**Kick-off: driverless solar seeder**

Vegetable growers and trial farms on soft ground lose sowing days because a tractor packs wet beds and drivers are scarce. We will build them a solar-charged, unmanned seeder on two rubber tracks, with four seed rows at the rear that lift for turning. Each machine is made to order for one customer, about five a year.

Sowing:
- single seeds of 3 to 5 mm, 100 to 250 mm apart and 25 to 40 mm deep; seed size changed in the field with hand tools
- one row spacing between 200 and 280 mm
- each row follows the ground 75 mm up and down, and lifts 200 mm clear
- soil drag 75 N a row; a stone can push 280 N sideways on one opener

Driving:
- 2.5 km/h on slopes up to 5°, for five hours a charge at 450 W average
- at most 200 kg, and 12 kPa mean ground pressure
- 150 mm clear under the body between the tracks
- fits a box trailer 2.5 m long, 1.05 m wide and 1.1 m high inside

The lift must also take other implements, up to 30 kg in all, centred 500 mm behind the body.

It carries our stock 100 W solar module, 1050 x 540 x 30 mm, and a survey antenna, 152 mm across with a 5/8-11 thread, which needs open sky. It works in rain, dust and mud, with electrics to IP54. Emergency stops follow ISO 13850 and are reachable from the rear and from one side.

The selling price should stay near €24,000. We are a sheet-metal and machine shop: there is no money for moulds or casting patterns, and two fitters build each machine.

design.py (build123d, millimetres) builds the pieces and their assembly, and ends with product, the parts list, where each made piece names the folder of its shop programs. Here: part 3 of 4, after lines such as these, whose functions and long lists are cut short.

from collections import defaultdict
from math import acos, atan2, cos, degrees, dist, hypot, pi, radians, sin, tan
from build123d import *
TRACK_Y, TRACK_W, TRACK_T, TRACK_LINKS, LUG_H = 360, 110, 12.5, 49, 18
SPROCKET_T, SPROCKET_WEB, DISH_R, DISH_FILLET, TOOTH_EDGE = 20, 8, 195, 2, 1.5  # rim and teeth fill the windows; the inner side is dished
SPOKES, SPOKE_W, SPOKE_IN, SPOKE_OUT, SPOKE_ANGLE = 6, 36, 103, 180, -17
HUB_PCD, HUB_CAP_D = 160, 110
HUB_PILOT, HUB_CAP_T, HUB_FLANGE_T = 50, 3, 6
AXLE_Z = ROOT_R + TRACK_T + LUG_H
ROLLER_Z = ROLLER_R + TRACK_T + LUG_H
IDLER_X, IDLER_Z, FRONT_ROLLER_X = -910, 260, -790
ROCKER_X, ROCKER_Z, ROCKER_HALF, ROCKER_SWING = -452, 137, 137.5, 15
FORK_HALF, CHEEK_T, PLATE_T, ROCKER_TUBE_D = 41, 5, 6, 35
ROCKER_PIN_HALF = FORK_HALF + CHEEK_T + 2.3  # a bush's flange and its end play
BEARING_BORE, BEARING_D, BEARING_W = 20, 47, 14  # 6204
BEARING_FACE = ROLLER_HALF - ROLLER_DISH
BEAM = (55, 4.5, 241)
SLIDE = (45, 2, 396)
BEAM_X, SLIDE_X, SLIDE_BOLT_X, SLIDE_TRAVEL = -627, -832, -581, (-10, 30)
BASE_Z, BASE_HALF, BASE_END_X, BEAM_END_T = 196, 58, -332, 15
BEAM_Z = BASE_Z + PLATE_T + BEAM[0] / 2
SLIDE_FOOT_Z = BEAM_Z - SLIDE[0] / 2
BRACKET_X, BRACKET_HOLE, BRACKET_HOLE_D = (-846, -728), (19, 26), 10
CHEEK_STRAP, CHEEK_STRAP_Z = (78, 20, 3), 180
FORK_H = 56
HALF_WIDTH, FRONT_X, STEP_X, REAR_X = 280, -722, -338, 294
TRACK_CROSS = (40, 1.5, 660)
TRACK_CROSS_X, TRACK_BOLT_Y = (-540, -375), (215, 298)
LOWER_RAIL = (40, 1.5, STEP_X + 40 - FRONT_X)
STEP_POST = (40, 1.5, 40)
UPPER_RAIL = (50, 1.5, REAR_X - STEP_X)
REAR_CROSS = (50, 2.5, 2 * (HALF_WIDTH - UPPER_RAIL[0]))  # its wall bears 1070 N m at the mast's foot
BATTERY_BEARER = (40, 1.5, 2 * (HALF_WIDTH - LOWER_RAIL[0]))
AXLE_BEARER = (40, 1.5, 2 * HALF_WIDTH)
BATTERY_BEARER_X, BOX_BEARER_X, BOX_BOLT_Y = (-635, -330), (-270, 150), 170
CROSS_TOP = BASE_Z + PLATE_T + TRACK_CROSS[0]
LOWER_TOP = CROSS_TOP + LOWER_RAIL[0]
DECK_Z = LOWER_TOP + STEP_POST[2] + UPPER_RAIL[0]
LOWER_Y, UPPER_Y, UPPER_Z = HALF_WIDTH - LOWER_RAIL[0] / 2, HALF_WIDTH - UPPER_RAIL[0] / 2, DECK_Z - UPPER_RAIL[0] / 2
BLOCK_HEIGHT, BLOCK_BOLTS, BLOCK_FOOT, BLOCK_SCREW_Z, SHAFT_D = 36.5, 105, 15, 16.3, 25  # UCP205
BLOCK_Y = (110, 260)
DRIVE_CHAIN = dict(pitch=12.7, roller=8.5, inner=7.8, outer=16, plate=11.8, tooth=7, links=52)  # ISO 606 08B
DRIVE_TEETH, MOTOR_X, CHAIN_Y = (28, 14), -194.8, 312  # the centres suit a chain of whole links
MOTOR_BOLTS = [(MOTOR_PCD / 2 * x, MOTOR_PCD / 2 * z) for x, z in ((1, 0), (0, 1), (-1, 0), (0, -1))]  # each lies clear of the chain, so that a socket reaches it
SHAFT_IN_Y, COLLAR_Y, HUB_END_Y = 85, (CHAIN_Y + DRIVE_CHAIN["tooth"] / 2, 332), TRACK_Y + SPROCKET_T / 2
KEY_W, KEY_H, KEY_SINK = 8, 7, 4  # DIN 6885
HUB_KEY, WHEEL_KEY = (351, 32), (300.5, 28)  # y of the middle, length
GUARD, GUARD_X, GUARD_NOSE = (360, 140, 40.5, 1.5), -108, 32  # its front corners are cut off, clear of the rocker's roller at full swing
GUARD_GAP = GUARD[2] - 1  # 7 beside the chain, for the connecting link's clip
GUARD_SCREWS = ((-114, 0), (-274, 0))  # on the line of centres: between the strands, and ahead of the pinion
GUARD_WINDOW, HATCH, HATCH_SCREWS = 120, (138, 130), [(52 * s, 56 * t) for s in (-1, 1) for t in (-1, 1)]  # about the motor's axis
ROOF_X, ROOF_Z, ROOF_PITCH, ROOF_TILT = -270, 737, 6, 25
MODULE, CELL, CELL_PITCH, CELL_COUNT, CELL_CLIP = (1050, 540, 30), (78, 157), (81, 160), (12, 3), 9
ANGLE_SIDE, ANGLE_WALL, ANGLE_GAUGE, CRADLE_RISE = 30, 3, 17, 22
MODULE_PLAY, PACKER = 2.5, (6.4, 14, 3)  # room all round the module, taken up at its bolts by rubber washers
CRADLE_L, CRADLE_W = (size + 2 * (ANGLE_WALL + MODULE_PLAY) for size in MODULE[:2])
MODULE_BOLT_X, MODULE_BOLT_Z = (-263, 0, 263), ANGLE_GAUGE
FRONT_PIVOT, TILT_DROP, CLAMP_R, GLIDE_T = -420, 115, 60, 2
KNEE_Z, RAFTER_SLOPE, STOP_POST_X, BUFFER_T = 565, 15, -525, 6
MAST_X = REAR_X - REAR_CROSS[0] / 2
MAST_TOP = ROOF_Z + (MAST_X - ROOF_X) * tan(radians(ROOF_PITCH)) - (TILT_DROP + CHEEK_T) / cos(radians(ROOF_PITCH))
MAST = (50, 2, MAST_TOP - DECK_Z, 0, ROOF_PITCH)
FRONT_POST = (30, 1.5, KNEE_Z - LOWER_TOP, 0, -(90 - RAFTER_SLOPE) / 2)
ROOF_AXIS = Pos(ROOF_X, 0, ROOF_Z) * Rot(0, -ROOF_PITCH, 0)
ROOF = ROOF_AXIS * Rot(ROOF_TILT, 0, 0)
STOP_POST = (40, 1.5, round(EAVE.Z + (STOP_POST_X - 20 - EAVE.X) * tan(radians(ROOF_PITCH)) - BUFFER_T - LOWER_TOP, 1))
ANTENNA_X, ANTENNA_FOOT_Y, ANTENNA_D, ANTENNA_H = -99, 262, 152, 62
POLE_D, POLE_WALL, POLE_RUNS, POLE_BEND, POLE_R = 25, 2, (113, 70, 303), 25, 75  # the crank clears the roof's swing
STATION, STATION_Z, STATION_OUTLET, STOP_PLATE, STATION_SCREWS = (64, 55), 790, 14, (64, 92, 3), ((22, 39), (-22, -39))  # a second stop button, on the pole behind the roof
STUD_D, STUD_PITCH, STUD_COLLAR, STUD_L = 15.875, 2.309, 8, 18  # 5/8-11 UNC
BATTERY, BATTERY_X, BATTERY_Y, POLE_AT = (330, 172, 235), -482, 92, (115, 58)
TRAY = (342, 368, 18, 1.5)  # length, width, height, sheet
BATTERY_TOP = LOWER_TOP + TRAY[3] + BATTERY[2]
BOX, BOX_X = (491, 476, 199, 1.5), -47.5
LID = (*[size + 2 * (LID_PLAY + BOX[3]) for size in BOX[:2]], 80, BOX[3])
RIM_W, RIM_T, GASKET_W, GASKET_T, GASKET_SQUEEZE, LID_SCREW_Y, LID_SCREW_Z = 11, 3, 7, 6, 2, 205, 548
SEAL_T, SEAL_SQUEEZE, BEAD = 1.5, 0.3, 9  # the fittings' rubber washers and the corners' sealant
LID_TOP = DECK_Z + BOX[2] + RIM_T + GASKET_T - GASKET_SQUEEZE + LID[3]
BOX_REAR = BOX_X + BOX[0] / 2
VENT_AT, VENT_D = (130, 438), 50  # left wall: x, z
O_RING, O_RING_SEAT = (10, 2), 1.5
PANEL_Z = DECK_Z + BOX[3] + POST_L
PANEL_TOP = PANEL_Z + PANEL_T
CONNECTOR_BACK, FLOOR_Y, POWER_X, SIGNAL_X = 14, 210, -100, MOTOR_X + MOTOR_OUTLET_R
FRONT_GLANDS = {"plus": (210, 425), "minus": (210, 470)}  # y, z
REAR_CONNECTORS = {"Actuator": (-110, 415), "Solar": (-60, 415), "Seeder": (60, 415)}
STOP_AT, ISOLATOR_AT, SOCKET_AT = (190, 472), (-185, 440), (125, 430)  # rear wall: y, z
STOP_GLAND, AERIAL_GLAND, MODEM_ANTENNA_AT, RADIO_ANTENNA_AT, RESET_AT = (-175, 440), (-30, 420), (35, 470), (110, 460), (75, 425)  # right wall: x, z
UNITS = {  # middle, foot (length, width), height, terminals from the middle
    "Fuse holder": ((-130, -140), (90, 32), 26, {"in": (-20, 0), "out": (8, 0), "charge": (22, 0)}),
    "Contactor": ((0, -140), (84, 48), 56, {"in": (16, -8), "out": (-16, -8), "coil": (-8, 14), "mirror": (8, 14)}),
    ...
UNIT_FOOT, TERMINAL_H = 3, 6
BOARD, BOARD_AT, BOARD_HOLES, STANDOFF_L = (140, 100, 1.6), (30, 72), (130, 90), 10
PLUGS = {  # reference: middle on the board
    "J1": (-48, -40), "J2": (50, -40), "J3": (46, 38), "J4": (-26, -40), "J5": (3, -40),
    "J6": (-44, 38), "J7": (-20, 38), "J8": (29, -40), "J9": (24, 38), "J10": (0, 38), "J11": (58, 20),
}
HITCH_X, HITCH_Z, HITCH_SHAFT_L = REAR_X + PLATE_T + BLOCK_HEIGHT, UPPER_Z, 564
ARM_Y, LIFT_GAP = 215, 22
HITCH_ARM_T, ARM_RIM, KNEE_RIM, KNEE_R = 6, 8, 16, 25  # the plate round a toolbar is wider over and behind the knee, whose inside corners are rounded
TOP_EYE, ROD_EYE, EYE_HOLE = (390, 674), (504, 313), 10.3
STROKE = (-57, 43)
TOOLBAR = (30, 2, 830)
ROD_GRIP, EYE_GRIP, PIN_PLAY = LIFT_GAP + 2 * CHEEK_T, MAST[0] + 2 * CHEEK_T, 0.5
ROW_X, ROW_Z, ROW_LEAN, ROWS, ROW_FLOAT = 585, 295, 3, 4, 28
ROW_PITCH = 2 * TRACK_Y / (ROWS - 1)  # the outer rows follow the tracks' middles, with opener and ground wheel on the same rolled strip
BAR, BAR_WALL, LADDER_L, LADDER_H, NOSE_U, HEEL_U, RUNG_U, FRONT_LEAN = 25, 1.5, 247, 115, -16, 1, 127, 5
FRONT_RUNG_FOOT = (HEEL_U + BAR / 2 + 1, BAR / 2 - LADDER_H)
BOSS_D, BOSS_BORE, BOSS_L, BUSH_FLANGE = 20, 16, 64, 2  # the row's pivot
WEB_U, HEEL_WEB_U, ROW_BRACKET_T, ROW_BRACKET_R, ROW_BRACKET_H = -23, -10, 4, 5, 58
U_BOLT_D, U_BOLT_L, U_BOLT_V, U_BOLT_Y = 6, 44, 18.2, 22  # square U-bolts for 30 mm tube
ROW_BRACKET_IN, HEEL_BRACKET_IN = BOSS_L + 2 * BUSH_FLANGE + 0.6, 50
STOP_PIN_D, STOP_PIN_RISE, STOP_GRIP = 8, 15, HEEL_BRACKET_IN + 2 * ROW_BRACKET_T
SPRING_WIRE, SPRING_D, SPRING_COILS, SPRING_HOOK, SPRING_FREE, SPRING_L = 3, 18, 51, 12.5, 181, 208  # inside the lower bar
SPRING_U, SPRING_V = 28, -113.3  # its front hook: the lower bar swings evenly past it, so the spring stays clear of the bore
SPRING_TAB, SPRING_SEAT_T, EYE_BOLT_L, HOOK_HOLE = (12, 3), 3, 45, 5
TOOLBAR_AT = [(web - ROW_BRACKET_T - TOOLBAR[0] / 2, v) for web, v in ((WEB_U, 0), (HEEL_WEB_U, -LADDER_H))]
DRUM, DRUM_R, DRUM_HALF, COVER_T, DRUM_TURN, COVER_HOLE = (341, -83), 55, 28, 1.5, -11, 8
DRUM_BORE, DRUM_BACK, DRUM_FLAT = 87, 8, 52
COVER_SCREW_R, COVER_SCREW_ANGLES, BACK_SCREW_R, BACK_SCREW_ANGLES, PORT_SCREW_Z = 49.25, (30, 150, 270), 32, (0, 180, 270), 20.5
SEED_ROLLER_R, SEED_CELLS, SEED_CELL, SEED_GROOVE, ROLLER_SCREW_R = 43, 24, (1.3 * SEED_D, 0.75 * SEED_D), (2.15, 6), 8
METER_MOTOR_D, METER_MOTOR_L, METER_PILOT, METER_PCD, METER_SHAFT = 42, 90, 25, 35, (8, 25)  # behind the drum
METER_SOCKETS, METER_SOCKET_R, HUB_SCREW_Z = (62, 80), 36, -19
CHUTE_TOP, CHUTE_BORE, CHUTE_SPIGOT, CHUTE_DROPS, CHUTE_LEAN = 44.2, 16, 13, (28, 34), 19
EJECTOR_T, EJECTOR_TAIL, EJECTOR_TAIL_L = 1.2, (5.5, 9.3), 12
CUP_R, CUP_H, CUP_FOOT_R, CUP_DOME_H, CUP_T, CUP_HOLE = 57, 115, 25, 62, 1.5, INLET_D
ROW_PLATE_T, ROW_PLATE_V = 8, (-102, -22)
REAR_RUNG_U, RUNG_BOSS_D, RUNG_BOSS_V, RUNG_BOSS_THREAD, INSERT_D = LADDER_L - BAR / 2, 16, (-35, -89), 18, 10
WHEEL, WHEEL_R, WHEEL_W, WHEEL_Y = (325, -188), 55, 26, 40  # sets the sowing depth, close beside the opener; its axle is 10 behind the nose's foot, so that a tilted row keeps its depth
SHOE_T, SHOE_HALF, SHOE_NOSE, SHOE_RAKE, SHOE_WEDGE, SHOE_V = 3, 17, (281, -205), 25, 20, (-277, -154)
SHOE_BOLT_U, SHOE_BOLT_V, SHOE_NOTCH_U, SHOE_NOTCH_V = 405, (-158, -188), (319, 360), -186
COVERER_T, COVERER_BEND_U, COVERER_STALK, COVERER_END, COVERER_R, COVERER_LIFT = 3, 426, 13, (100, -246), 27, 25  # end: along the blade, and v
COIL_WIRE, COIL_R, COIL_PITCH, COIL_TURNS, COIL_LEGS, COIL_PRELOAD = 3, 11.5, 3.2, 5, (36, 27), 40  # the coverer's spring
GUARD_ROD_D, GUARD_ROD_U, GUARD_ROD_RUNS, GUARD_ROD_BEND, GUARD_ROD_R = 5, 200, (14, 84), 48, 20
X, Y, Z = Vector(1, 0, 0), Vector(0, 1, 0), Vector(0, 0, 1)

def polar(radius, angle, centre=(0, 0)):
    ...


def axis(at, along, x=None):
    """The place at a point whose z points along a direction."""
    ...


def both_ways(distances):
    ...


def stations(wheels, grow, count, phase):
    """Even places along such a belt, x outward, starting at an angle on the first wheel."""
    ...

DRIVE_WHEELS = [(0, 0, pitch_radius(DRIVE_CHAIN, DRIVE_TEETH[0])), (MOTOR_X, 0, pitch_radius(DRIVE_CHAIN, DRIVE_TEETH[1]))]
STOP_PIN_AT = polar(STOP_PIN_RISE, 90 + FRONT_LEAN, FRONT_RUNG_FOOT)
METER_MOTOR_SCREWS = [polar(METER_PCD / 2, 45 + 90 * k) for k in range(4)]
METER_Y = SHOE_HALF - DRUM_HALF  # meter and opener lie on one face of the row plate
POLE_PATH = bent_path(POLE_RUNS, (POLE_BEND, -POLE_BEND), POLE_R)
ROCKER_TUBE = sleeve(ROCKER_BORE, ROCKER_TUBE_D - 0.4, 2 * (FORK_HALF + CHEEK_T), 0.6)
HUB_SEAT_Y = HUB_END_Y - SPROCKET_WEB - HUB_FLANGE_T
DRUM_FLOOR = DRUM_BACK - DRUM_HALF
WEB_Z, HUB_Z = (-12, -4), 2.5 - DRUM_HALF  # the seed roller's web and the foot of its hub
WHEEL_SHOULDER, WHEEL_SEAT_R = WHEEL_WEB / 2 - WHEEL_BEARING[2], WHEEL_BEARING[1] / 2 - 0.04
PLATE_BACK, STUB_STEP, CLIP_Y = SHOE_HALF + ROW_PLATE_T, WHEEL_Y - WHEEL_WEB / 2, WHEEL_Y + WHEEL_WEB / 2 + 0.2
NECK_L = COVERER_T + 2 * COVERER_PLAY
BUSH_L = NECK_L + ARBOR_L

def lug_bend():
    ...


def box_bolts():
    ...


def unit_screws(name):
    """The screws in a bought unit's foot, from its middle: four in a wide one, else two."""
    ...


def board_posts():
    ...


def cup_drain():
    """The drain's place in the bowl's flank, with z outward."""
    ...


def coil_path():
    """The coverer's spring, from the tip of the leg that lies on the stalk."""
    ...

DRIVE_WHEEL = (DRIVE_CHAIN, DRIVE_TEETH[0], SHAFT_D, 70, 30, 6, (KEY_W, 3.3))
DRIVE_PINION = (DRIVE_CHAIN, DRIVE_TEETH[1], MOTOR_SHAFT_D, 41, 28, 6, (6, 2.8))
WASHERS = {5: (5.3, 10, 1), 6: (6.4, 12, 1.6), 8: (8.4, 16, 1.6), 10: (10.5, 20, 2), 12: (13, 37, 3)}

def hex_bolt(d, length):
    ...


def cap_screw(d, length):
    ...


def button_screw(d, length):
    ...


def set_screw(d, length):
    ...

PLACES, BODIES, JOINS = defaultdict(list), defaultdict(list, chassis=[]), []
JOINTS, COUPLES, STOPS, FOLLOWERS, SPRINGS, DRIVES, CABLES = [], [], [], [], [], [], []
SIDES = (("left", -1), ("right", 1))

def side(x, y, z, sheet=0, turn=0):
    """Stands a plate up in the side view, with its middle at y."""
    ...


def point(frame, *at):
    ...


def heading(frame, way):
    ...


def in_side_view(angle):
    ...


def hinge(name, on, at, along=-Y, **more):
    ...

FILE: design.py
class Bench:
    """The steps that build one group, given in that group's frame."""

    def __init__(self, body, frame=Location()):
        self.body, self.frame, self.steps = body, frame, []

    def book(self, piece, place, body=None):
        PLACES[piece].append(self.frame * place)
        name = f"{piece}-{len(PLACES[piece])}"
        BODIES[body or self.body].append(name)
        return name

    def bring(self, names, *moves, **how):
        moves = [heading(self.frame, move) for move in moves]
        if len(moves) == 1:
            how = {"from": list(moves[0].normalized()), "travel": moves[0].length}
        elif moves:
            how = {"path": [list(move) for move in moves]}
        self.steps.append({"put": names, **how})

    def put(self, piece, place, *moves, body=None, **joins):
        name = self.book(piece, place, body)
        self.bring([name], *moves)
        for kind, others in joins.items():
            JOINS.extend([name, other, kind] for other in ([others] if isinstance(others, str) else others))
        return name

    def form(self, piece, place, how="wound", **joins):
        """A piece that takes its shape where it lies."""
        name = self.book(piece, place)
        self.bring([name], in_place=how)
        JOINS.extend([name, other, kind] for kind, other in joins.items())
        return name

    def pin(self, piece, at, grip, clip="Clip", body=None):
        """A pin along y, with a clip at each end."""
        name = self.put(piece, axis(at, Y), Y * -(grip + 25), body=body)
        for _, s in SIDES:
            self.put(clip, axis(Vector(at) + Y * s * (grip / 2 + PIN_PLAY + 0.05), s * Y, Z), Z * -20, body=body)
        return name

    def take(self, group, bench, *moves):
        self.steps.append({"group": group, "steps": bench.steps})
        self.bring(["@" + group], *moves)

    def stack(self, at, out, *pieces, body=None, x=None):
        """Washers, then a screw or nut, on the face at a point."""
        names = []
        for piece in pieces:
            names.append(self.put(piece, axis(at, out, x), out * (LENGTHS.get(piece, 20) + 20), body=body))
            at = Vector(at) + out * THICKNESSES.get(piece, 0)
        return names

    def bolt(self, at, out, grip, head, tail, body=None):
        return self.stack(at, out, *head, body=body) + self.stack(Vector(at) - out * grip, -out, *tail, body=body)


THICKNESSES = {f"Washer M{d}": size[2] for d, size in WASHERS.items()}
SCREWS = {  # those in tapped holes are set with thread locker, which no join names
    "Bolt": ("ISO4017", hex_bolt), "Cap screw": ("ISO4762", cap_screw), "Button screw": ("ISO7380", button_screw),
    "Set screw": ("ISO4026", set_screw),
}
SCREW_SIZES = {
    "Bolt": [(6, 16), (8, 12), (8, 20), (8, 25), (8, 90), (10, 30), (10, 35), (10, 60), (10, 70), (10, 120), (12, 120), (12, 130), (16, 100)],
    "Cap screw": [(3, 6), (4, 16), (5, 16), (6, 50), (6, 70), (10, 25)],
    "Button screw": [(4, 6), (4, 8), (4, 16), (4, 20), (5, 8), (5, 16)],
    "Set screw": [(4, 8), (6, 6), (6, 10)],
}
LENGTHS = {f"{kind} M{d}x{length}": length for kind, sizes in SCREW_SIZES.items() for d, length in sizes}

def weld_chassis():
    """MIG welded in a jig, then painted."""
    jig = Bench("chassis")
    across = lambda x, z, tube: axis((x, -tube[2] / 2, z), Y, Z)
    crosses = [jig.put("Track cross", across(x, CROSS_TOP - TRACK_CROSS[0] / 2, TRACK_CROSS), Z * 60) for x in TRACK_CROSS_X]
    lower_z = LOWER_TOP - LOWER_RAIL[0] / 2
    lowers = [jig.put("Lower rail", axis((FRONT_X, s * LOWER_Y, lower_z), X, Z), Z * 60, weld=crosses) for _, s in SIDES]
    for x, cross in zip(TRACK_CROSS_X, crosses):
        for y in both_ways(TRACK_BOLT_Y):
            jig.put("Crush sleeve", Pos(x, y, CROSS_TOP - TRACK_CROSS[0]), Z * -60, weld=cross)
    for x in BATTERY_BEARER_X:
        bearer = jig.put("Battery bearer", across(x, lower_z, BATTERY_BEARER), Z * 60, weld=lowers)
        jig.put("Crush sleeve", Pos(x, 0, CROSS_TOP), Z * 60, weld=bearer)
    steps = [jig.put("Step post", Pos(STEP_X + STEP_POST[0] / 2, s * LOWER_Y, LOWER_TOP), Z * 60, weld=rail) for (_, s), rail in zip(SIDES, lowers)]
    uppers = [jig.put("Upper rail", axis((STEP_X, s * UPPER_Y, UPPER_Z), X, -s * Z), Z * 60, weld=post) for (_, s), post in zip(SIDES, steps)]
    for x in both_ways([BLOCK_BOLTS / 2]):
        for (_, s), rail in zip(SIDES, uppers):
            jig.put("Rail sleeve", Pos(x, s * BLOCK_Y[1], DECK_Z - UPPER_RAIL[0]), Z * 70, weld=rail)
        bearer = jig.put("Axle bearer", across(x, LOWER_TOP + AXLE_BEARER[0] / 2, AXLE_BEARER), Z * -150, weld=uppers)
        for y in both_ways(BLOCK_Y):
            jig.put("Crush sleeve", Pos(x, y, LOWER_TOP), Z * -60, weld=bearer)
    for x in BOX_BEARER_X:
        jig.put("Box bearer", axis((x + ANGLE_GAUGE, -REAR_CROSS[2] / 2, DECK_Z), Y, -Z), Z * 60, weld=uppers)
    rear = jig.put("Rear cross", across(MAST_X, UPPER_Z, REAR_CROSS), Z * 60, weld=uppers)
    mast = jig.put("Mast", Pos(MAST_X, 0, DECK_Z), Z * 60, weld=rear)
    cap = jig.put("Mast cap", Pos(MAST_X, 0, MAST_TOP) * Rot(0, -ROOF_PITCH, 0), Z * 60, weld=mast)
    jig.put("Tilt plate", ROOF_AXIS * axis((CRADLE_L / 2 + GLIDE_T, 0, 0), X, Y), Z * 60, weld=cap)
    lug = ROOF_AXIS * axis((FRONT_PIVOT, 0, 0), -X, -Z)
    gable_x = point(lug, lug_bend()[1].from_local_coords((0, 0, CHEEK_T))).X - FRONT_POST[0] / 2
    rafters = []
    for (_, s), lower, upper in zip(SIDES, lowers, uppers):
        jig.put("Actuator arm", side(TOP_EYE[0], s * (MAST[0] + CHEEK_T) / 2, TOP_EYE[1], CHEEK_T), Y * s * 60, weld=mast)
        jig.put("Motor plate", side(0, s * (HALF_WIDTH + PLATE_T / 2), AXLE_Z, PLATE_T), Y * s * 80, weld=[lower, upper])
        jig.put("Bearing plate", axis((REAR_X, s * UPPER_Y, HITCH_Z), X, Z), X * 60, weld=upper)
        jig.put("Stop post", Pos(STOP_POST_X, s * LOWER_Y, LOWER_TOP), Z * 60, weld=lower)
        post = jig.put("Front post", axis((gable_x, s * LOWER_Y, LOWER_TOP), Z, -s * Y), Z * 60, weld=lower)
        run, rise = polar(1, RAFTER_SLOPE)
        rafters.append(jig.put("Rafter", axis((gable_x, s * LOWER_Y, KNEE_Z), (0, -s * run, rise), (0, -s * rise, -run)), X * -60, weld=[post, *rafters]))
    jig.put("Pivot lug", lug, Z * 100, weld=rafters)
    foot = jig.put("Pole foot", Pos(ANTENNA_X, ANTENNA_FOOT_Y, DECK_Z), Z * 60, weld=uppers[1])
    pole = jig.put("Antenna pole", POLE, Z * 60, weld=foot)
    jig.put("Stop plate", ON_POLE, Y * 60, weld=pole)
    jig.put("Antenna stud", Pos(point(POLE, POLE_PATH @ 1)), Z * 60, weld=pole)
    return jig


def fit_wheel(bench, name, piece, x, y, z, way, carrier, drive, track):
    """A roller or idler with its bearings and bushes, bolted between two cheeks."""
    press = Bench(carrier)
    wheel = press.put(piece, side(x, y, z), body=name)
    for s in (-1, 1):
        frame = axis((x, y, z), s * Y)
        seat = frame * Pos(0, 0, BEARING_FACE - BEARING_W)
        outer, inner = press.book("Bearing outer ring", seat, name), press.book("Bearing inner ring", seat)
        press.bring([outer, inner], s * Y * 40)
        JOINS.append([outer, wheel, "press"])
        press.put("Axle bush", frame, s * Y * 60)
    bench.take(name, press, way)
    out, half = Y * (1 if y > 0 else -1), FORK_HALF + CHEEK_T
    bench.bolt(Vector(x, y, z) + out * half, out, 2 * half, ["Washer M12", "Bolt M12x120"], ["Washer M12", "Nut M12"], carrier)
    hinge(name, carrier, (x, y, z))
    COUPLES.append({"follows": name, "drive": drive, "between": [wheel, f"Sprocket-{track}"], "belt": f"Track-{track}"})


def build_track_frame(hand, s):
    """The beam with its rocker, and the slide with idler and front roller."""
    y, out, cheek_y = s * TRACK_Y, s * Y, FORK_HALF + CHEEK_T / 2
    along = lambda x, way=X: axis((x, y, BEAM_Z), way, Y)
    slide_body, rocker_body, screw_body = f"{hand} slide", f"{hand} rocker", f"{hand} tension screw"
    belt = (f"{hand} sprocket", 1 if s < 0 else 2)

    frame = Bench("chassis")
    base = frame.put("Beam base", Pos(0, y, BASE_Z) if s < 0 else Pos(0, y, BASE_Z + PLATE_T) * Rot(180, 0, 0))
    beam = frame.put("Beam", along(BEAM_X), Z * 60, weld=base)
    frame.put("Beam end", along(BEAM_X + BEAM[2]), Z * 70, weld=beam)
    for t in (-1, 1):
        cheek = frame.put("Rocker cheek", side(ROCKER_X, y + t * (ROCKER_PIN_HALF + CHEEK_T / 2), ROCKER_Z, CHEEK_T), Z * -60, weld=base)
        frame.put("Cheek strap", axis((ROCKER_X, y + t * (ROCKER_PIN_HALF + CHEEK_T), CHEEK_STRAP_Z), t * Y, X), Y * t * 30, weld=cheek)

    rocker = Bench(rocker_body)
    tube = rocker.put("Rocker tube", axis((ROCKER_X, y - FORK_HALF - CHEEK_T, ROCKER_Z), Y, -Z))
    plates = [rocker.put("Rocker plate", side(ROCKER_X, y + t * cheek_y, ROCKER_Z, CHEEK_T), Y * t * 40, weld=tube) for t in (-1, 1)]
    for t in (-1, 1):
        rocker.put("Rocker bush", axis((ROCKER_X, y + t * (FORK_HALF + CHEEK_T), ROCKER_Z), t * Y), Y * t * 40, press=tube)
    rocker.stack((ROCKER_X, y, ROCKER_Z - ROCKER_TUBE[1][0]), -Z, "Grease nipple")
    rocker.put("Rocker pin", axis((ROCKER_X, y - ROCKER_PIN_HALF, ROCKER_Z), Y), out * 120, body="chassis")
    for which, t in (("middle", -1), ("rear", 1)):
        fit_wheel(rocker, f"{hand} {which} roller", "Roller", ROCKER_X + t * ROCKER_HALF, y, ROLLER_Z, Z * -120, rocker_body, *belt)
    frame.take(rocker_body, rocker, Z * -120)
    half = ROCKER_PIN_HALF + CHEEK_T
    frame.bolt((ROCKER_X, y + s * half, ROCKER_Z), out, 2 * half, ["Washer M12", "Bolt M12x130"], ["Washer M12", "Nut M12"])
    hinge(rocker_body, "chassis", (ROCKER_X, y, ROCKER_Z), range=[-ROCKER_SWING, ROCKER_SWING], holds_by="load")  # the track bends with it
    STOPS.extend({"joint": rocker_body, "at": t * ROCKER_SWING, "between": [plates[0], base]} for t in (-1, 1))

    slide = Bench(slide_body)
    bar = slide.put("Slide", along(SLIDE_X))
    cap = slide.put("Slide cap", along(SLIDE_X + SLIDE[2]), X * 40, weld=bar)
    top = slide.put("Bracket top", Pos(sum(BRACKET_X) / 2, y, SLIDE_FOOT_Z - PLATE_T), Z * -40, weld=bar)
    back = slide.put("Fork back", axis((SLIDE_X, y, SLIDE_FOOT_Z + FORK_H / 2), -X, Y), Z * 70, weld=bar)
    for t in (-1, 1):
        slide.put("Fork arm", side(IDLER_X, y + t * cheek_y, IDLER_Z, CHEEK_T), Y * t * 40, weld=back)
        slide.put("Bracket cheek", side(FRONT_ROLLER_X, y + t * cheek_y, ROLLER_Z, CHEEK_T), Y * t * 40, weld=top)
    fit_wheel(slide, f"{hand} idler", "Idler", IDLER_X, y, IDLER_Z, X * -140, slide_body, *belt)
    fit_wheel(slide, f"{hand} front roller", "Roller", FRONT_ROLLER_X, y, ROLLER_Z, Z * -140, slide_body, *belt)
    frame.take(slide_body, slide, X * -260)
    keeper, *_ = frame.bolt((SLIDE_BOLT_X, y + s * BEAM[0] / 2, BEAM_Z), out, BEAM[0], ["Bolt M10x70"], ["Nut M10"])

    screw = Bench(screw_body)
    head_x = SLIDE_X + SLIDE[2] + PLATE_T + LENGTHS["Bolt M16x100"]
    pusher = screw.put("Bolt M16x100", along(head_x))
    lock = screw.put("Nut M16", along(BEAM_X + BEAM[2] + BEAM_END_T), X * -80, body="chassis")
    frame.take(screw_body, screw, X * 120)
    JOINTS.append({"name": screw_body, "type": "screw", "on": "chassis", "moves": screw_body, "at": [head_x, y, BEAM_Z], "axis": list(X), "pitch": 2,
                   "range": [180 * mm for mm in SLIDE_TRAVEL], "holds_by": [lock, pusher]})  # past its range the screw can be wound right out
    JOINTS.append({"name": slide_body, "type": "slide", "on": "chassis", "moves": slide_body, "at": [BEAM_X, y, BEAM_Z], "axis": list(X), "range": list(SLIDE_TRAVEL)})
    FOLLOWERS.append({"joint": slide_body, "between": [cap, pusher], "pushed": True})  # the track's tension brings it back on the screw
    STOPS.extend({"joint": slide_body, "at": mm, "between": [bar, keeper]} for mm in SLIDE_TRAVEL)
    return frame


def slip_on_bearing(bench, place, travel, body):
    """A housed bearing, locked to its shaft by a set screw."""
    bench.bring([bench.book("Bearing block", place, "chassis"), bench.book("Bearing insert", place, body)], heading(place, Z) * travel)
    bench.stack(point(place, 0, SHAFT_D / 2 + 6, BLOCK_SCREW_Z), heading(place, Y), "Set screw M6x6", body=body)


def key_on_wheel(bench, piece, place, sizes, travel, body=None):
    """A chain wheel with its set screw, which bears on the keyed shaft."""
    _, _, bore, _, length, *_ = sizes
    name, screw = bench.put(piece, place, heading(place, Z) * travel, body=body), "Set screw M6x10"
    bench.stack(point(place, 0, bore / 2 + LENGTHS[screw], -length / 2), heading(place, Y), screw, body=body)
    return name


def pinion_angle(wheels, chain, phase):
    """The turn at which the small wheel's teeth stand between the chain's rollers."""
    away = Vector(wheels[1][:2]) - Vector(wheels[0][:2])
    roller = max((place.position for place in stations(wheels, 0, chain["links"], phase)), key=away.dot)
    return degrees(atan2(roller.Y - wheels[1][1], roller.X - wheels[1][0]))


def fit_drive(line, hand, s):
    """Gearmotor, chain, half shaft, sprocket and track of one side."""
    out, body, motor_body = s * Y, f"{hand} sprocket", f"{hand} motor"
    shaft_frame = axis((0, 0, AXLE_Z), out, in_side_view(SPOKE_ANGLE))
    key_at = lambda y: shaft_frame * axis((SHAFT_D / 2 - KEY_SINK, 0, y), X, Z)

    plate_y = HALF_WIDTH + PLATE_T
    on_guard = lambda y, x=0: side(x, s * (y + GUARD[3] / 2), AXLE_Z, GUARD[3])

    shaft = Bench(body)
    shaft.put("Half shaft", shaft_frame)
    shaft.put("Wheel key", key_at(WHEEL_KEY[0]), heading(shaft_frame, X) * 30)
    wheel = key_on_wheel(shaft, "Drive wheel", shaft_frame * Pos(0, 0, CHAIN_Y), DRIVE_WHEEL, -260)
    shaft.put("Guard back", on_guard(plate_y), out * -230, body="chassis")
    for y in reversed(BLOCK_Y):
        slip_on_bearing(shaft, axis((0, s * y, AXLE_Z), -out, -s * X), y - SHAFT_IN_Y + 30, body)
    line.take(f"{hand} half shaft", shaft, Z * -170)
    for y, top, bolt in zip(BLOCK_Y, (LOWER_TOP + AXLE_BEARER[0], DECK_Z), ("Bolt M10x70", "Bolt M10x120")):
        for t in (-1, 1):
            line.bolt((t * BLOCK_BOLTS / 2, s * y, LOWER_TOP - BLOCK_FOOT), -Z, top - LOWER_TOP + BLOCK_FOOT, ["Washer M10", bolt], ["Nut M10"])

    flange = Vector(MOTOR_X, s * HALF_WIDTH, AXLE_Z)
    rotor_frame = axis(flange, out, in_side_view(pinion_angle(DRIVE_WHEELS, DRIVE_CHAIN, SPOKE_ANGLE)))
    motor = [line.book("Gearmotor", axis(flange, out, X)), line.book("Gearmotor shaft", rotor_frame, motor_body)]
    line.bring(motor, out * -40, Z * -200)
    for x, z in MOTOR_BOLTS:
        line.stack(flange + out * PLATE_T + (x, 0, z), out, "Washer M8", "Bolt M8x20")
    pinion = key_on_wheel(line, "Drive pinion", rotor_frame * Pos(0, 0, CHAIN_Y - HALF_WIDTH), DRIVE_PINION, 60, motor_body)
    chain = line.form("Drive chain", side(0, s * CHAIN_Y, AXLE_Z))

    guard_y = plate_y + GUARD_GAP + 2 * GUARD[3]
    for x, z in GUARD_SCREWS:
        line.put("Guard spacer", axis((x, s * (plate_y + GUARD[3]), AXLE_Z + z), out), out * 60)
    guard = Bench("chassis")
    shell = guard.put("Chain guard", axis((GUARD_X, s * guard_y, AXLE_Z), -out, X))
    for x, z in HATCH_SCREWS:
        guard.put("Clinch nut", axis((MOTOR_X + x, s * (guard_y - GUARD[3]), AXLE_Z + z), -out), out * -50, press=shell)
    line.take(f"{hand} guard", guard, out * 120)
    for x, z in GUARD_SCREWS:
        line.stack((x, s * guard_y, AXLE_Z + z), out, "Cap screw M6x50")
    line.put("Guard hatch", on_guard(guard_y, MOTOR_X), out * 40)
    for x, z in HATCH_SCREWS:
        line.stack((MOTOR_X + x, s * (guard_y + GUARD[3]), AXLE_Z + z), out, "Button screw M5x8")

    hub = Bench(body)
    boss = hub.put("Hub boss", shaft_frame)
    hub.put("Hub flange", shaft_frame * Pos(0, 0, HUB_SEAT_Y), out * 40, weld=boss)
    hub.put("Sprocket", shaft_frame * Pos(0, 0, HUB_END_Y - SPROCKET_T), out * 40)
    for k in range(4):
        hub.bolt(point(shaft_frame, *polar(HUB_PCD / 2, 90 * k), HUB_END_Y), out, HUB_END_Y - HUB_SEAT_Y, ["Washer M10", "Bolt M10x35"], ["Washer M10", "Nut M10"])
    line.put("Hub key", key_at(HUB_KEY[0]), heading(shaft_frame, X) * 30, body=body)
    line.take(f"{hand} hub", hub, out * 100)
    line.put("Hub cap", shaft_frame * Pos(0, 0, HUB_END_Y), out * 60, body=body)
    line.stack(point(shaft_frame, 0, 0, HUB_END_Y + HUB_CAP_T), out, "Cap screw M10x25", body=body)

    line.take(f"{hand} track frame", build_track_frame(hand, s), Z * -150)
    for x in TRACK_CROSS_X:
        for y in TRACK_BOLT_Y:
            line.bolt((x, s * y, BASE_Z), -Z, CROSS_TOP - BASE_Z, ["Bolt M10x60"], ["Washer M10", "Nut M10"])
    line.form("Track", side(0, s * TRACK_Y, 0))  # endless, and levered on from the side with the slide drawn in

    hinge(body, "chassis", (0, s * TRACK_Y, AXLE_Z))
    hinge(motor_body, "chassis", flange)
    COUPLES.append({"follows": motor_body, "drive": body, "between": [pinion, wheel], "belt": chain})
    # 350 W at 3000 rpm through 50:1 and 28:14, four fifths of it left: 89 N m at 30 rpm, 2.5 km/h
    DRIVES.append({"joint": body, "by": motor, "rated": 80, "peak": 150, "speed": 180, "brake": True})


def fit_batteries(line):
    line.put("Battery tray", Pos(BATTERY_X, 0, LOWER_TOP), Z * 400)
    for _, s in SIDES:
        line.put("Battery", Pos(BATTERY_X, s * BATTERY_Y, LOWER_TOP + TRAY[3]) * Rot(0, 0, 90 - 90 * s), Z * 400)
    line.put("Battery clamp", Pos(BATTERY_X, 0, BATTERY_TOP), Z * 200)
    for x in BATTERY_BEARER_X:
        line.put("Battery rod", Pos(x, 0, BATTERY_TOP + 20), Z * 340)
        line.bolt((x, 0, BATTERY_TOP + PLATE_T), Z, BATTERY_TOP + PLATE_T - CROSS_TOP, ["Washer M8", "Nut M8"], ["Washer M8", "Nut M8"])
    for _, s in SIDES:
        for t, way in ((-1, -s * Y), (1, X)):
            post = Vector(BATTERY_X + t * POLE_AT[0], s * (BATTERY_Y + POLE_AT[1]), BATTERY_TOP + 4)
            line.put("Terminal fuse" if (s, t) == (-1, 1) else "Cable lug", axis(post, Z, way), Z * 60)
            bolt, = line.stack(post + Z * 2, Z, "Bolt M8x12")
            line.put("Terminal cap", Pos(post + Z * 2), Z * 30, press=bolt)


def fit_control_box(line):
    box, sheet = Bench("chassis"), BOX[3]
    shell = box.put("Control box", Pos(BOX_X, 0, DECK_Z))
    box.put("Box rim", Pos(BOX_X, 0, DECK_Z + BOX[2]), Z * 30, weld=shell)
    lid_screws = [(t, Vector(BOX_X + t * BOX[0] / 2, s * LID_SCREW_Y, LID_SCREW_Z)) for t in (-1, 1) for s in (-1, 1)]
    for t, at in lid_screws:
        box.put("Rivet nut", axis(at, t * X), X * t * 30, crimp=shell)
    for k, (t, s) in enumerate(((-1, -1), (1, -1), (1, 1), (-1, 1))):
        box.form("Corner seal", Pos(BOX_X + t * (BOX[0] / 2 - sheet), s * (BOX[1] / 2 - sheet), DECK_Z + sheet) * Rot(0, 0, 90 * k), "poured", glue=shell)

    def through_wall(bench, piece, at, out, kind):
        bench.put(f"{kind} seal", axis(at, out), out * 20)
        bench.put(piece, axis(Vector(at) + out * (SEAL_T - SEAL_SQUEEZE), out, Y if out.X else X), out * 70)
        bench.put(f"{kind} nut", axis(Vector(at) - out * sheet, -out), out * -70)

    for _, s in SIDES:
        through_wall(box, "Motor connector", (POWER_X, s * FLOOR_Y, DECK_Z), -Z, "Switch")
        through_wall(box, "Encoder connector", (SIGNAL_X, s * FLOOR_Y, DECK_Z), -Z, "Gland")
    for at in FRONT_GLANDS.values():
        through_wall(box, "Gland", (BOX_REAR - BOX[0], *at), -X, "Gland")
    for name, at in REAR_CONNECTORS.items():
        through_wall(box, f"{name} connector", (BOX_REAR, *at), X, "Gland")
    for piece, (x, z) in (("Gland", STOP_GLAND), ("Gland", AERIAL_GLAND), ("Modem antenna", MODEM_ANTENNA_AT), ("Radio antenna", RADIO_ANTENNA_AT), ("Reset button", RESET_AT)):
        through_wall(box, piece, (x, BOX[1] / 2, z), Y, "Gland")
    through_wall(box, "Vent", (VENT_AT[0], -BOX[1] / 2, VENT_AT[1]), -Y, "Gland")
    through_wall(box, "Charging socket", (BOX_REAR, *SOCKET_AT), X, "Switch")

    panel = Bench("chassis")
    plate = panel.put("Mounting plate", Pos(0, 0, PANEL_Z))
    for x, y in board_posts():
        panel.put("Standoff", Pos(BOARD_AT[0] + x, BOARD_AT[1] + y, PANEL_Z), Z * -30, press=plate)
    for name, (at, *_) in UNITS.items():
        panel.put(name, Pos(*at, PANEL_TOP), Z * 80)
        for x, y in unit_screws(name):
            panel.stack((at[0] + x, at[1] + y, PANEL_TOP + UNIT_FOOT), Z, "Button screw M4x8")
    panel.put("Control board", Pos(*BOARD_AT, PANEL_Z + STANDOFF_L), Z * 80)
    for x, y in board_posts():
        panel.stack((BOARD_AT[0] + x, BOARD_AT[1] + y, PANEL_Z + STANDOFF_L + BOARD[2]), Z, "Cap screw M3x6")

    line.take("control box", box, Z * 600)
    for x, y in box_bolts():
        line.put("O-ring", Pos(x, y, DECK_Z + sheet + O_RING_SEAT / 2), Z * 220)
        line.put("Box post", Pos(x, y, DECK_Z + sheet), Z * 220)
        line.stack((x, y, DECK_Z - ANGLE_WALL), -Z, "Washer M6", "Bolt M6x16")
    line.take("electrics", panel, Z * 600)
    for x, y in box_bolts():
        line.stack((x, y, PANEL_TOP), Z, "Nut M6")
    for piece, at in (("Stop button", STOP_AT), ("Isolator", ISOLATOR_AT)):
        through_wall(line, piece, (BOX_REAR, *at), X, "Switch")
    lid = Bench("chassis")
    cover = lid.put("Lid", Pos(BOX_X, 0, LID_TOP) * Rot(180, 0, 0))
    lid.put("Lid gasket", Pos(BOX_X, 0, LID_TOP - LID[3] - GASKET_T), Z * -100, glue=cover)
    line.take("lid", lid, Z * 400)
    for t, at in lid_screws:
        line.stack(at + X * t * (LID[0] - BOX[0]) / 2, t * X, "Button screw M5x16")
    line.put("Stop station", ON_POLE * Pos(0, 0, STOP_PLATE[2]), Y * 80)
    for at in STATION_SCREWS:
        line.stack(point(ON_POLE, *at, STOP_PLATE[2] + UNIT_FOOT), Y, "Button screw M4x6")
    line.put("Stop button", ON_POLE * Pos(0, 0, STOP_PLATE[2] + STATION[1]), Y * 70)


TOP_PIN, LOWER_PIN, HITCH_PIVOT = Vector(TOP_EYE[0], 0, TOP_EYE[1]), Vector(ROD_EYE[0], 0, ROD_EYE[1]), Vector(HITCH_X, 0, HITCH_Z)
ACTUATOR = axis(TOP_PIN, LOWER_PIN - TOP_PIN, Y.cross(LOWER_PIN - TOP_PIN))


def row_frame(y):
    return Pos(ROW_X, y, ROW_Z) * Rot(0, -ROW_LEAN, 0)


def fit_hitch(line):
    actuator = [line.book("Actuator", ACTUATOR, "actuator"), line.book("Actuator tube", ACTUATOR, "actuator"), line.book("Actuator rod", ACTUATOR, "lift")]
    line.bring(actuator, X * 150)
    for _, s in SIDES:
        line.put("Eye spacer", axis(TOP_PIN + Y * s * MAST[0] / 2, -s * Y), Z * 40)
    line.pin("Eye pin", TOP_PIN, EYE_GRIP)

    hitch = Bench("hitch")
    shaft = hitch.put("Hitch shaft", axis(HITCH_PIVOT - Y * HITCH_SHAFT_L / 2, Y))
    lifts = [hitch.put("Lift arm", side(HITCH_X, s * (LIFT_GAP + CHEEK_T) / 2, HITCH_Z, CHEEK_T), Y * s * 320, weld=shaft) for _, s in SIDES]
    arms = [hitch.put("Hitch arm", side(HITCH_X, s * ARM_Y, HITCH_Z, HITCH_ARM_T), Y * s * 120, weld=shaft) for _, s in SIDES]
    for (u, v), holders in zip(TOOLBAR_AT, (lifts + arms, arms)):
        hitch.put("Toolbar", row_frame(0) * axis((u, -TOOLBAR[2] / 2, v), Y, X), Y * -720, weld=holders)
    for _, s in SIDES:
        slip_on_bearing(hitch, axis(HITCH_PIVOT + Y * s * UPPER_Y, s * Y, s * Z), 70, "hitch")
        hitch.put("Shaft plug", axis(HITCH_PIVOT + Y * s * HITCH_SHAFT_L / 2, s * Y), Y * s * 30, press=shaft)
    line.take("hitch", hitch, Z * -160)
    for _, s in SIDES:
        for t in (-1, 1):
            line.bolt((REAR_X + PLATE_T + BLOCK_FOOT, s * UPPER_Y, HITCH_Z + t * BLOCK_BOLTS / 2), X, PLATE_T + BLOCK_FOOT, ["Washer M10", "Bolt M10x35"], ["Nut M10"])
    line.pin("Rod pin", LOWER_PIN, ROD_GRIP, body="hitch")

    hinge("hitch", "chassis", HITCH_PIVOT)
    hinge("actuator", "chassis", TOP_PIN)
    JOINTS.append({"name": "lift", "type": "slide", "on": "actuator", "moves": "lift", "at": list(LOWER_PIN), "axis": list(heading(ACTUATOR, Z)), "range": list(STROKE)})
    # It holds 1320 N at work, 2060 with all rows at the top of their float, and 2870 if the machine is propped on them: 545 N m at the mast's foot
    DRIVES.append({"joint": "lift", "by": [actuator[0], actuator[2]], "rated": 3000, "peak": 4000, "speed": 7.5, "brake": True})  # no brake, but a screw that locks itself


ROW_Y = [(k - (ROWS - 1) / 2) * ROW_PITCH for k in range(ROWS)]
METER = side(DRUM[0], METER_Y, DRUM[1], turn=DRUM_TURN)
METER_MOTOR = Pos(0, 0, -DRUM_HALF)


def build_meter(frame, row, turning):
    """The roller sits on the shaft of its own gearmotor, which the computer turns in step with the tracks."""
    meter, drive, chute = Bench(row, frame * METER), Bench(turning, frame * METER), Bench(row, frame * METER * axis(Y * -CHUTE_TOP, -Y, X))
    motor = [drive.book("Meter motor", METER_MOTOR, row), drive.book("Meter motor shaft", METER_MOTOR)]
    drive.bring(motor)
    drive.put("Meter hub", Pos(0, 0, HUB_Z), Z * 40)
    drive.stack((0, METER_SHAFT[0] / 2 - 1 + LENGTHS["Set screw M4x8"], HUB_SCREW_Z), Y, "Set screw M4x8")
    tube = chute.put("Seed chute", Location())
    chute.put("Ejector", side(0, 0, 0, EJECTOR_T), Z * -30, glue=tube)

    housing = meter.put("Meter housing", Location())
    meter.take(turning + " drive", drive, Z * -50)
    for at in METER_MOTOR_SCREWS:
        meter.stack((*at, DRUM_FLOOR), Z, "Button screw M4x16")
    meter.put("Seed roller", Location(), Z * 70, body=turning)
    for s in (-1, 1):
        meter.stack((s * ROLLER_SCREW_R, 0, WEB_Z[1]), Z, "Cap screw M4x16", body=turning)
    meter.take(turning + " chute", chute, Y * -40)
    cover = meter.put("Meter cover", Pos(0, 0, DRUM_HALF - COVER_T), Z * 30)
    for angle, screw in zip(COVER_SCREW_ANGLES, ("Button screw M4x8", "Button screw M4x8", "Button screw M4x20")):
        meter.stack((*polar(COVER_SCREW_R, angle), DRUM_HALF), Z, screw)
    meter.put("Cover plug", Pos(0, 0, DRUM_HALF), Z * 20, press=cover)
    meter.put("Brush", Location(), Y * 30, press=housing)
    on_top = axis(Y * DRUM_FLAT, Y, X)
    cup, drain = meter.put("Seed cup", on_top, Y * 40), on_top * cup_drain()
    for s in (-1, 1):
        meter.stack((0, DRUM_FLAT + CUP_T, s * PORT_SCREW_Z), Y, "Button screw M4x8")
    meter.put("Drain plug", drain, heading(drain, Z) * 20, press=cup)
    # 24 cells at 2.5 km/h: 17 rpm for a seed each 100 mm, 7 rpm for one each 250. The rim runs at 78 mm/s at most, and the largest seed drops in up to 138
    DRIVES.append({"joint": turning, "by": motor, "rated": 1.5, "peak": 2, "speed": 250})
    return meter


def build_ground_wheel(frame, row, turning):
    wheel, middle = Bench(turning, frame), Vector(WHEEL[0], WHEEL_Y, WHEEL[1])
    rim = wheel.put("Ground wheel", axis(middle, Y))
    for s in (-1, 1):
        seat = axis(middle + Y * s * WHEEL_SHOULDER, s * Y)
        outer = wheel.book("Wheel outer ring", seat)
        wheel.bring([outer, wheel.book("Wheel inner ring", seat, row)], Y * s * 30)
        JOINS.append([outer, rim, "press"])
    hinge(turning, row, point(frame, middle))
    return wheel


def fit_shoe(row, body, coverer_body):
    """Two screws clamp the bushes, both wings of the opener and the spacers to steel inserts in the row plate."""
    on_bolt = lambda y, v, way=Y: axis((SHOE_BOLT_U, y, v), way)
    row.put("Opener", side(0, SHOE_HALF - SHOE_T / 2, 0, SHOE_T), Z * -160)
    for v in SHOE_BOLT_V:
        row.put("Wing spacer", on_bolt(SHOE_T - SHOE_HALF, v), X * 60)
    blade = row.put("Coverer", side(0, -SHOE_HALF - NECK_L / 2, 0, COVERER_T), Y * -80, body=coverer_body)
    coil = side(SHOE_BOLT_U, -SHOE_HALF - NECK_L - COIL_WIRE / 2 - 0.3, SHOE_BOLT_V[0])
    spring = row.put("Coverer spring", coil, Y * -80)
    bushes = [row.put("Coverer bush", on_bolt(-SHOE_HALF, v, -Y), Y * -60) for v in SHOE_BOLT_V]
    for v in SHOE_BOLT_V:
        row.stack((SHOE_BOLT_U, -SHOE_HALF - BUSH_L, v), -Y, "Washer M6", "Cap screw M6x70")
    tips = [list(point(row.frame * coil, coil_path() @ end)) for end in (1, 0)]
    SPRINGS.append({"copy": spring, "from": [body, tips[0]], "to": [coverer_body, tips[1]]})
    hinge(coverer_body, body, point(row.frame, SHOE_BOLT_U, -SHOE_HALF - NECK_L / 2, SHOE_BOLT_V[0]), range=[0, COVERER_LIFT])
    STOPS.extend({"joint": coverer_body, "at": angle, "between": [blade, bushes[1]]} for angle in (0, COVERER_LIFT))

def fit_row(line, number, y):
    frame, body = row_frame(y), f"row {number}"
    wheel_body, meter_body, coverer_body = (f"{part} {number}" for part in ("ground wheel", "meter", "coverer"))
    on_wheel, (rung_u, foot) = axis((WHEEL[0], 0, WHEEL[1]), Y, X), FRONT_RUNG_FOOT

    row = Bench(body, frame)  # the ladder is TIG welded
    lower = row.put("Lower bar", axis((HEEL_U, 0, -LADDER_H), X, Y))
    rungs = [row.put(piece, axis((u, 0, foot), Z, Y), Z * 40, weld=lower) for piece, u in (("Rung", RUNG_U), ("Rear rung", REAR_RUNG_U))]
    rungs.append(row.put("Front rung", axis((rung_u, 0, foot), in_side_view(90 + FRONT_LEAN), -in_side_view(FRONT_LEAN)), Z * 40, weld=lower))
    top = row.put("Top bar", axis((NOSE_U, 0, 0), X, Y), Z * 40, weld=rungs)
    boss = row.put("Row boss", axis((0, -BOSS_L / 2, 0), Y), Y * 70, weld=top)
    for v in RUNG_BOSS_V:
        row.put("Rung boss", axis((REAR_RUNG_U, 0, v), Y), Y * 50, weld=rungs[1])
    row.put("Guard rod", axis((GUARD_ROD_U, 0, foot - BAR), -Z, X), Z * -40, weld=lower)
    for s in (-1, 1):
        row.put("Row bush", axis((0, s * BOSS_L / 2, 0), s * Y), Y * s * 30, press=boss)
    row.put("Row pin", axis((0, -ROW_BRACKET_IN / 2, 0), Y), Y * 90, body="hitch")

    carrier = Bench(body, frame)
    plate = carrier.put("Row plate", side(0, SHOE_HALF + ROW_PLATE_T / 2, 0, ROW_PLATE_T))
    carrier.put("Wheel stub", on_wheel, Y * -50, press=plate)
    for v in SHOE_BOLT_V:
        carrier.put("Thread insert", axis((SHOE_BOLT_U, SHOE_HALF, v), Y), Y * 30)
    row.take(body + " carrier", carrier, Y * 40)
    for v in RUNG_BOSS_V:
        row.stack((REAR_RUNG_U, PLATE_BACK, v), Y, "Washer M8", "Bolt M8x25")
    row.take(meter_body, build_meter(frame, body, meter_body), Z * 200)
    for angle in BACK_SCREW_ANGLES:
        row.stack(point(METER, *polar(BACK_SCREW_R, angle), -DRUM_HALF - ROW_PLATE_T), Y, "Washer M5", "Cap screw M5x16")
    fit_shoe(row, body, coverer_body)
    row.take(wheel_body, build_ground_wheel(frame, body, wheel_body), Y * 70)
    row.put("Clip", on_wheel * Pos(0, 0, CLIP_Y + 0.05), Y * 12)

    # U-bolts round the toolbars: at 3 N m each grips with 5 kN. With the lower nut of each slack the whole row slides to another spacing
    heel, clamp = Bench("hitch", frame), Bench("hitch", frame)
    clamp.steps = line.steps
    guide = heel.put("Heel bracket", axis((HEEL_WEB_U - ROW_BRACKET_T, 0, -LADDER_H), X, Y))
    heel.put("Spring tab", side(0, 0, SPRING_V, SPRING_TAB[1]), X * 90, weld=guide)
    clamp.take(body + " heel", heel, X * 80)
    clamp.put("Row bracket", axis((WEB_U - ROW_BRACKET_T, 0, 0), X, Y), X * 80)
    for (u, v), web, places in zip(TOOLBAR_AT, (WEB_U, HEEL_WEB_U), (both_ways([U_BOLT_Y]), [0])):
        for across in places:
            clamp.put("U-bolt", axis((u - TOOLBAR[0] / 2, across, v), X, Z), X * -55)
            for s in (-1, 1):
                clamp.stack((web, across, v + s * U_BOLT_V), X, "Washer M6", "Nut M6")

    # Spring and eye bolt are hooked on slack, in the open. The row slides over them, and the nut behind the lower bar then draws the spring out.
    # 4.8 N/mm: 130 N on the stop, 270 at work, 400 at full float; the nut gives 10 N more or 110 less.
    # At work spring and weight press with 45 N m. Opener and coverer take 31, which leaves 42 N on the ground wheel. The wheel can fall 79 and rise 80.
    hooks = [Vector(SPRING_U, 0, SPRING_V), Vector(SPRING_U + SPRING_L, 0, -LADDER_H)]
    pull = (hooks[1] - hooks[0]).normalized()
    spring = clamp.put("Row spring", axis(hooks[0], pull, Y), X * 40, body=body)
    clamp.put("Eye bolt", axis(hooks[1], -X, Y), X * 30, body=body, linked=spring)
    SPRINGS.append({"copy": spring, "from": ["hitch", list(point(frame, hooks[0]))], "to": [body, list(point(frame, hooks[1]))]})
    clamp.take(body, row, X * 320)
    clamp.bolt((0, -ROW_BRACKET_IN / 2 - ROW_BRACKET_T, 0), -Y, ROW_BRACKET_IN + 2 * ROW_BRACKET_T, ["Bolt M8x90"], ["Nut M8"])  # it clamps the pin between the ears
    stop = clamp.pin("Stop pin", (STOP_PIN_AT[0], 0, STOP_PIN_AT[1]), STOP_GRIP, "Small clip", body)
    thread_left = hooks[1].X + EYE_BOLT_L - LADDER_L
    clamp.put("Spring seat", axis((LADDER_L, 0, -LADDER_H), X), X * (thread_left + 2.7), Y * -60, body=body)
    clamp.put("Nut M5", axis((LADDER_L + SPRING_SEAT_T, 0, -LADDER_H), X), X * (thread_left - 2), Y * -60, body=body)

    hinge(body, "hitch", frame.position, range=[0, ROW_FLOAT])
    STOPS.extend({"joint": body, "at": angle, "between": [stop, guide]} for angle in (0, ROW_FLOAT))
    hinge(meter_body, body, point(frame, DRUM[0], METER_Y, DRUM[1]))


def fit_roof(line):
    buffers = [line.put("Buffer", Pos(STOP_POST_X, s * LOWER_Y, LOWER_TOP + STOP_POST[2]), Z * 40, press=f"Stop post-{k + 1}") for k, (_, s) in enumerate(SIDES)]
    roof, end, edge = Bench("roof", ROOF), CRADLE_L / 2, CRADLE_W / 2  # the cradle is TIG welded
    sides = [roof.put("Cradle side", axis((s * end, s * edge, CRADLE_RISE), -s * X, -s * Y), Z * 60) for _, s in SIDES]
    ends = [roof.put("Cradle end", axis((s * end, -s * edge, CRADLE_RISE), s * Y, -s * X), Z * 60, weld=sides) for s in (-1, 1)]
    roof.put("Front yoke", axis((FRONT_PIVOT + GLIDE_T, 0, 0), X, Y), Z * -60, weld=sides)
    roof.put("Rear yoke", axis((end - PLATE_T, 0, 0), X, Y), Z * -60, weld=ends[1])
    seat = CRADLE_RISE + ANGLE_WALL
    roof.bring([roof.book("Solar module", Pos(0, 0, seat)), roof.book("Solar cells", Pos(0, 0, seat + MODULE[2] - 2))], Z * 60)
    for _, s in SIDES:
        for x in MODULE_BOLT_X:
            roof.put("Module packer", axis((x, s * (MODULE[1] + MODULE_PLAY - PACKER[2]) / 2, CRADLE_RISE + MODULE_BOLT_Z), s * Y), Z * 40)
            roof.stack((x, s * edge, CRADLE_RISE + MODULE_BOLT_Z), s * Y, "Bolt M6x16")

    pivots = Bench("roof", ROOF)
    pivots.steps = line.steps
    pivots.take("roof", roof, Z * 400)
    grip = 2 * PLATE_T + GLIDE_T
    for x, z in ((FRONT_PIVOT, 0), (end, 0), (end, -CLAMP_R)):
        glide = pivots.put("Glide washer", axis((x, 0, z), X), Y * 90)
    pivots.bolt((FRONT_PIVOT - CHEEK_T, 0, 0), -X, CHEEK_T + GLIDE_T + PLATE_T, ["Washer M10", "Bolt M10x30"], ["Washer M10", "Nut M10"])
    pivots.bolt((end - PLATE_T + grip, 0, 0), X, grip, ["Washer M10", "Bolt M10x30"], ["Washer M10", "Nut M10"])
    pivots.bolt((end - PLATE_T + grip, 0, -CLAMP_R), X, grip, ["Washer M10", "Bolt M10x35"], ["Washer M10", "Wing nut"])
    line.put("Antenna", Pos(ANTENNA_AT), Z * 60)
    hinge("roof", "chassis", ROOF.position, heading(ROOF, X), range=[-2 * ROOF_TILT, 0], holds_by=[glide, "Tilt plate-1"])
    STOPS.extend({"joint": "roof", "at": angle, "between": pair} for angle, *pair in zip((0, -2 * ROOF_TILT), sides, buffers))


POLE = axis((ANTENNA_X, ANTENNA_FOOT_Y, DECK_Z + CHEEK_T), Z, Y)
ANTENNA_AT = point(POLE, POLE_PATH @ 1) + Z * STUD_COLLAR
ON_POLE = axis((ANTENNA_AT.X, ANTENNA_AT.Y + POLE_D / 2, STATION_Z), Y, -X)
BAR_TIE_U, TOOLBAR_TIE_Y, POLE_TIE_Z = (75, 180), -95, (635, 675)


def tie_cables(line):
    frame = row_frame(ROW_Y[-1])
    on_row, on_hitch = Bench(f"row {ROWS}", frame), Bench("hitch", frame)
    on_row.steps = on_hitch.steps = line.steps
    for u in BAR_TIE_U:
        on_row.form("Bar tie", axis((u, 0, 0), X, Y), "tied", tie=f"Top bar-{ROWS}")
    on_hitch.form("Toolbar tie", axis((TOOLBAR_AT[0][0], TOOLBAR_TIE_Y, 0), -Y, X), "tied", tie="Toolbar-1")
    for z in POLE_TIE_Z:
        line.form("Pole tie", Pos(ANTENNA_AT.X, ANTENNA_AT.Y, z), "tied", tie="Antenna pole-1")


def assemble():
    line = weld_chassis()
    for hand, s in SIDES:
        fit_drive(line, hand, s)
    fit_batteries(line)
    fit_control_box(line)
    fit_hitch(line)
    for number, y in enumerate(ROW_Y, 1):
        fit_row(line, number, y)
    fit_roof(line)
    tie_cables(line)
    return line.steps


# ---------------------------------------------------------------- cables


def cable(d, finish, *corners):
    """A run through corners, each rounded to four diameters. A corner is a point on the chassis, or (body, point)."""
    bodies, at = zip(*[(c[0], Vector(c[1])) if isinstance(c, tuple) and len(c) == 2 else ("chassis", Vector(c)) for c in corners])
    ways = [(b - a).normalized() for a, b in zip(at, at[1:])]
    through = [[bodies[0], at[0], ways[0]]]
    for body, corner, before, after in zip(bodies[1:], at[1:], ways, ways[1:]):
        back = 4 * d * tan(radians(before.get_angle(after)) / 2)
        through += [[body, corner - before * back, before], [body, corner + after * back, after]] if back > 0.5 else [[body, corner, after]]
    through.append([bodies[-1], at[-1], ways[-1]])
    CABLES.append({"d": d, "finish": finish, "through": [[body, list(spot), list(way)] for body, spot, way in through]})


def terminal(name, which):
    (x, y), _, height, terminals = UNITS[name]
    return Vector(x + terminals[which][0], y + terminals[which][1], PANEL_TOP + height + TERMINAL_H)


def plug(reference):
    return Vector(BOARD_AT[0] + PLUGS[reference][0], BOARD_AT[1] + PLUGS[reference][1], PANEL_Z + STANDOFF_L + BOARD[2] + 1)


def arch(start, end, level):
    """Up from one point, across at a level, and down to the other."""
    start, end = Vector(start), Vector(end)
    return start, (start.X, start.Y, level), (end.X, end.Y, level), end
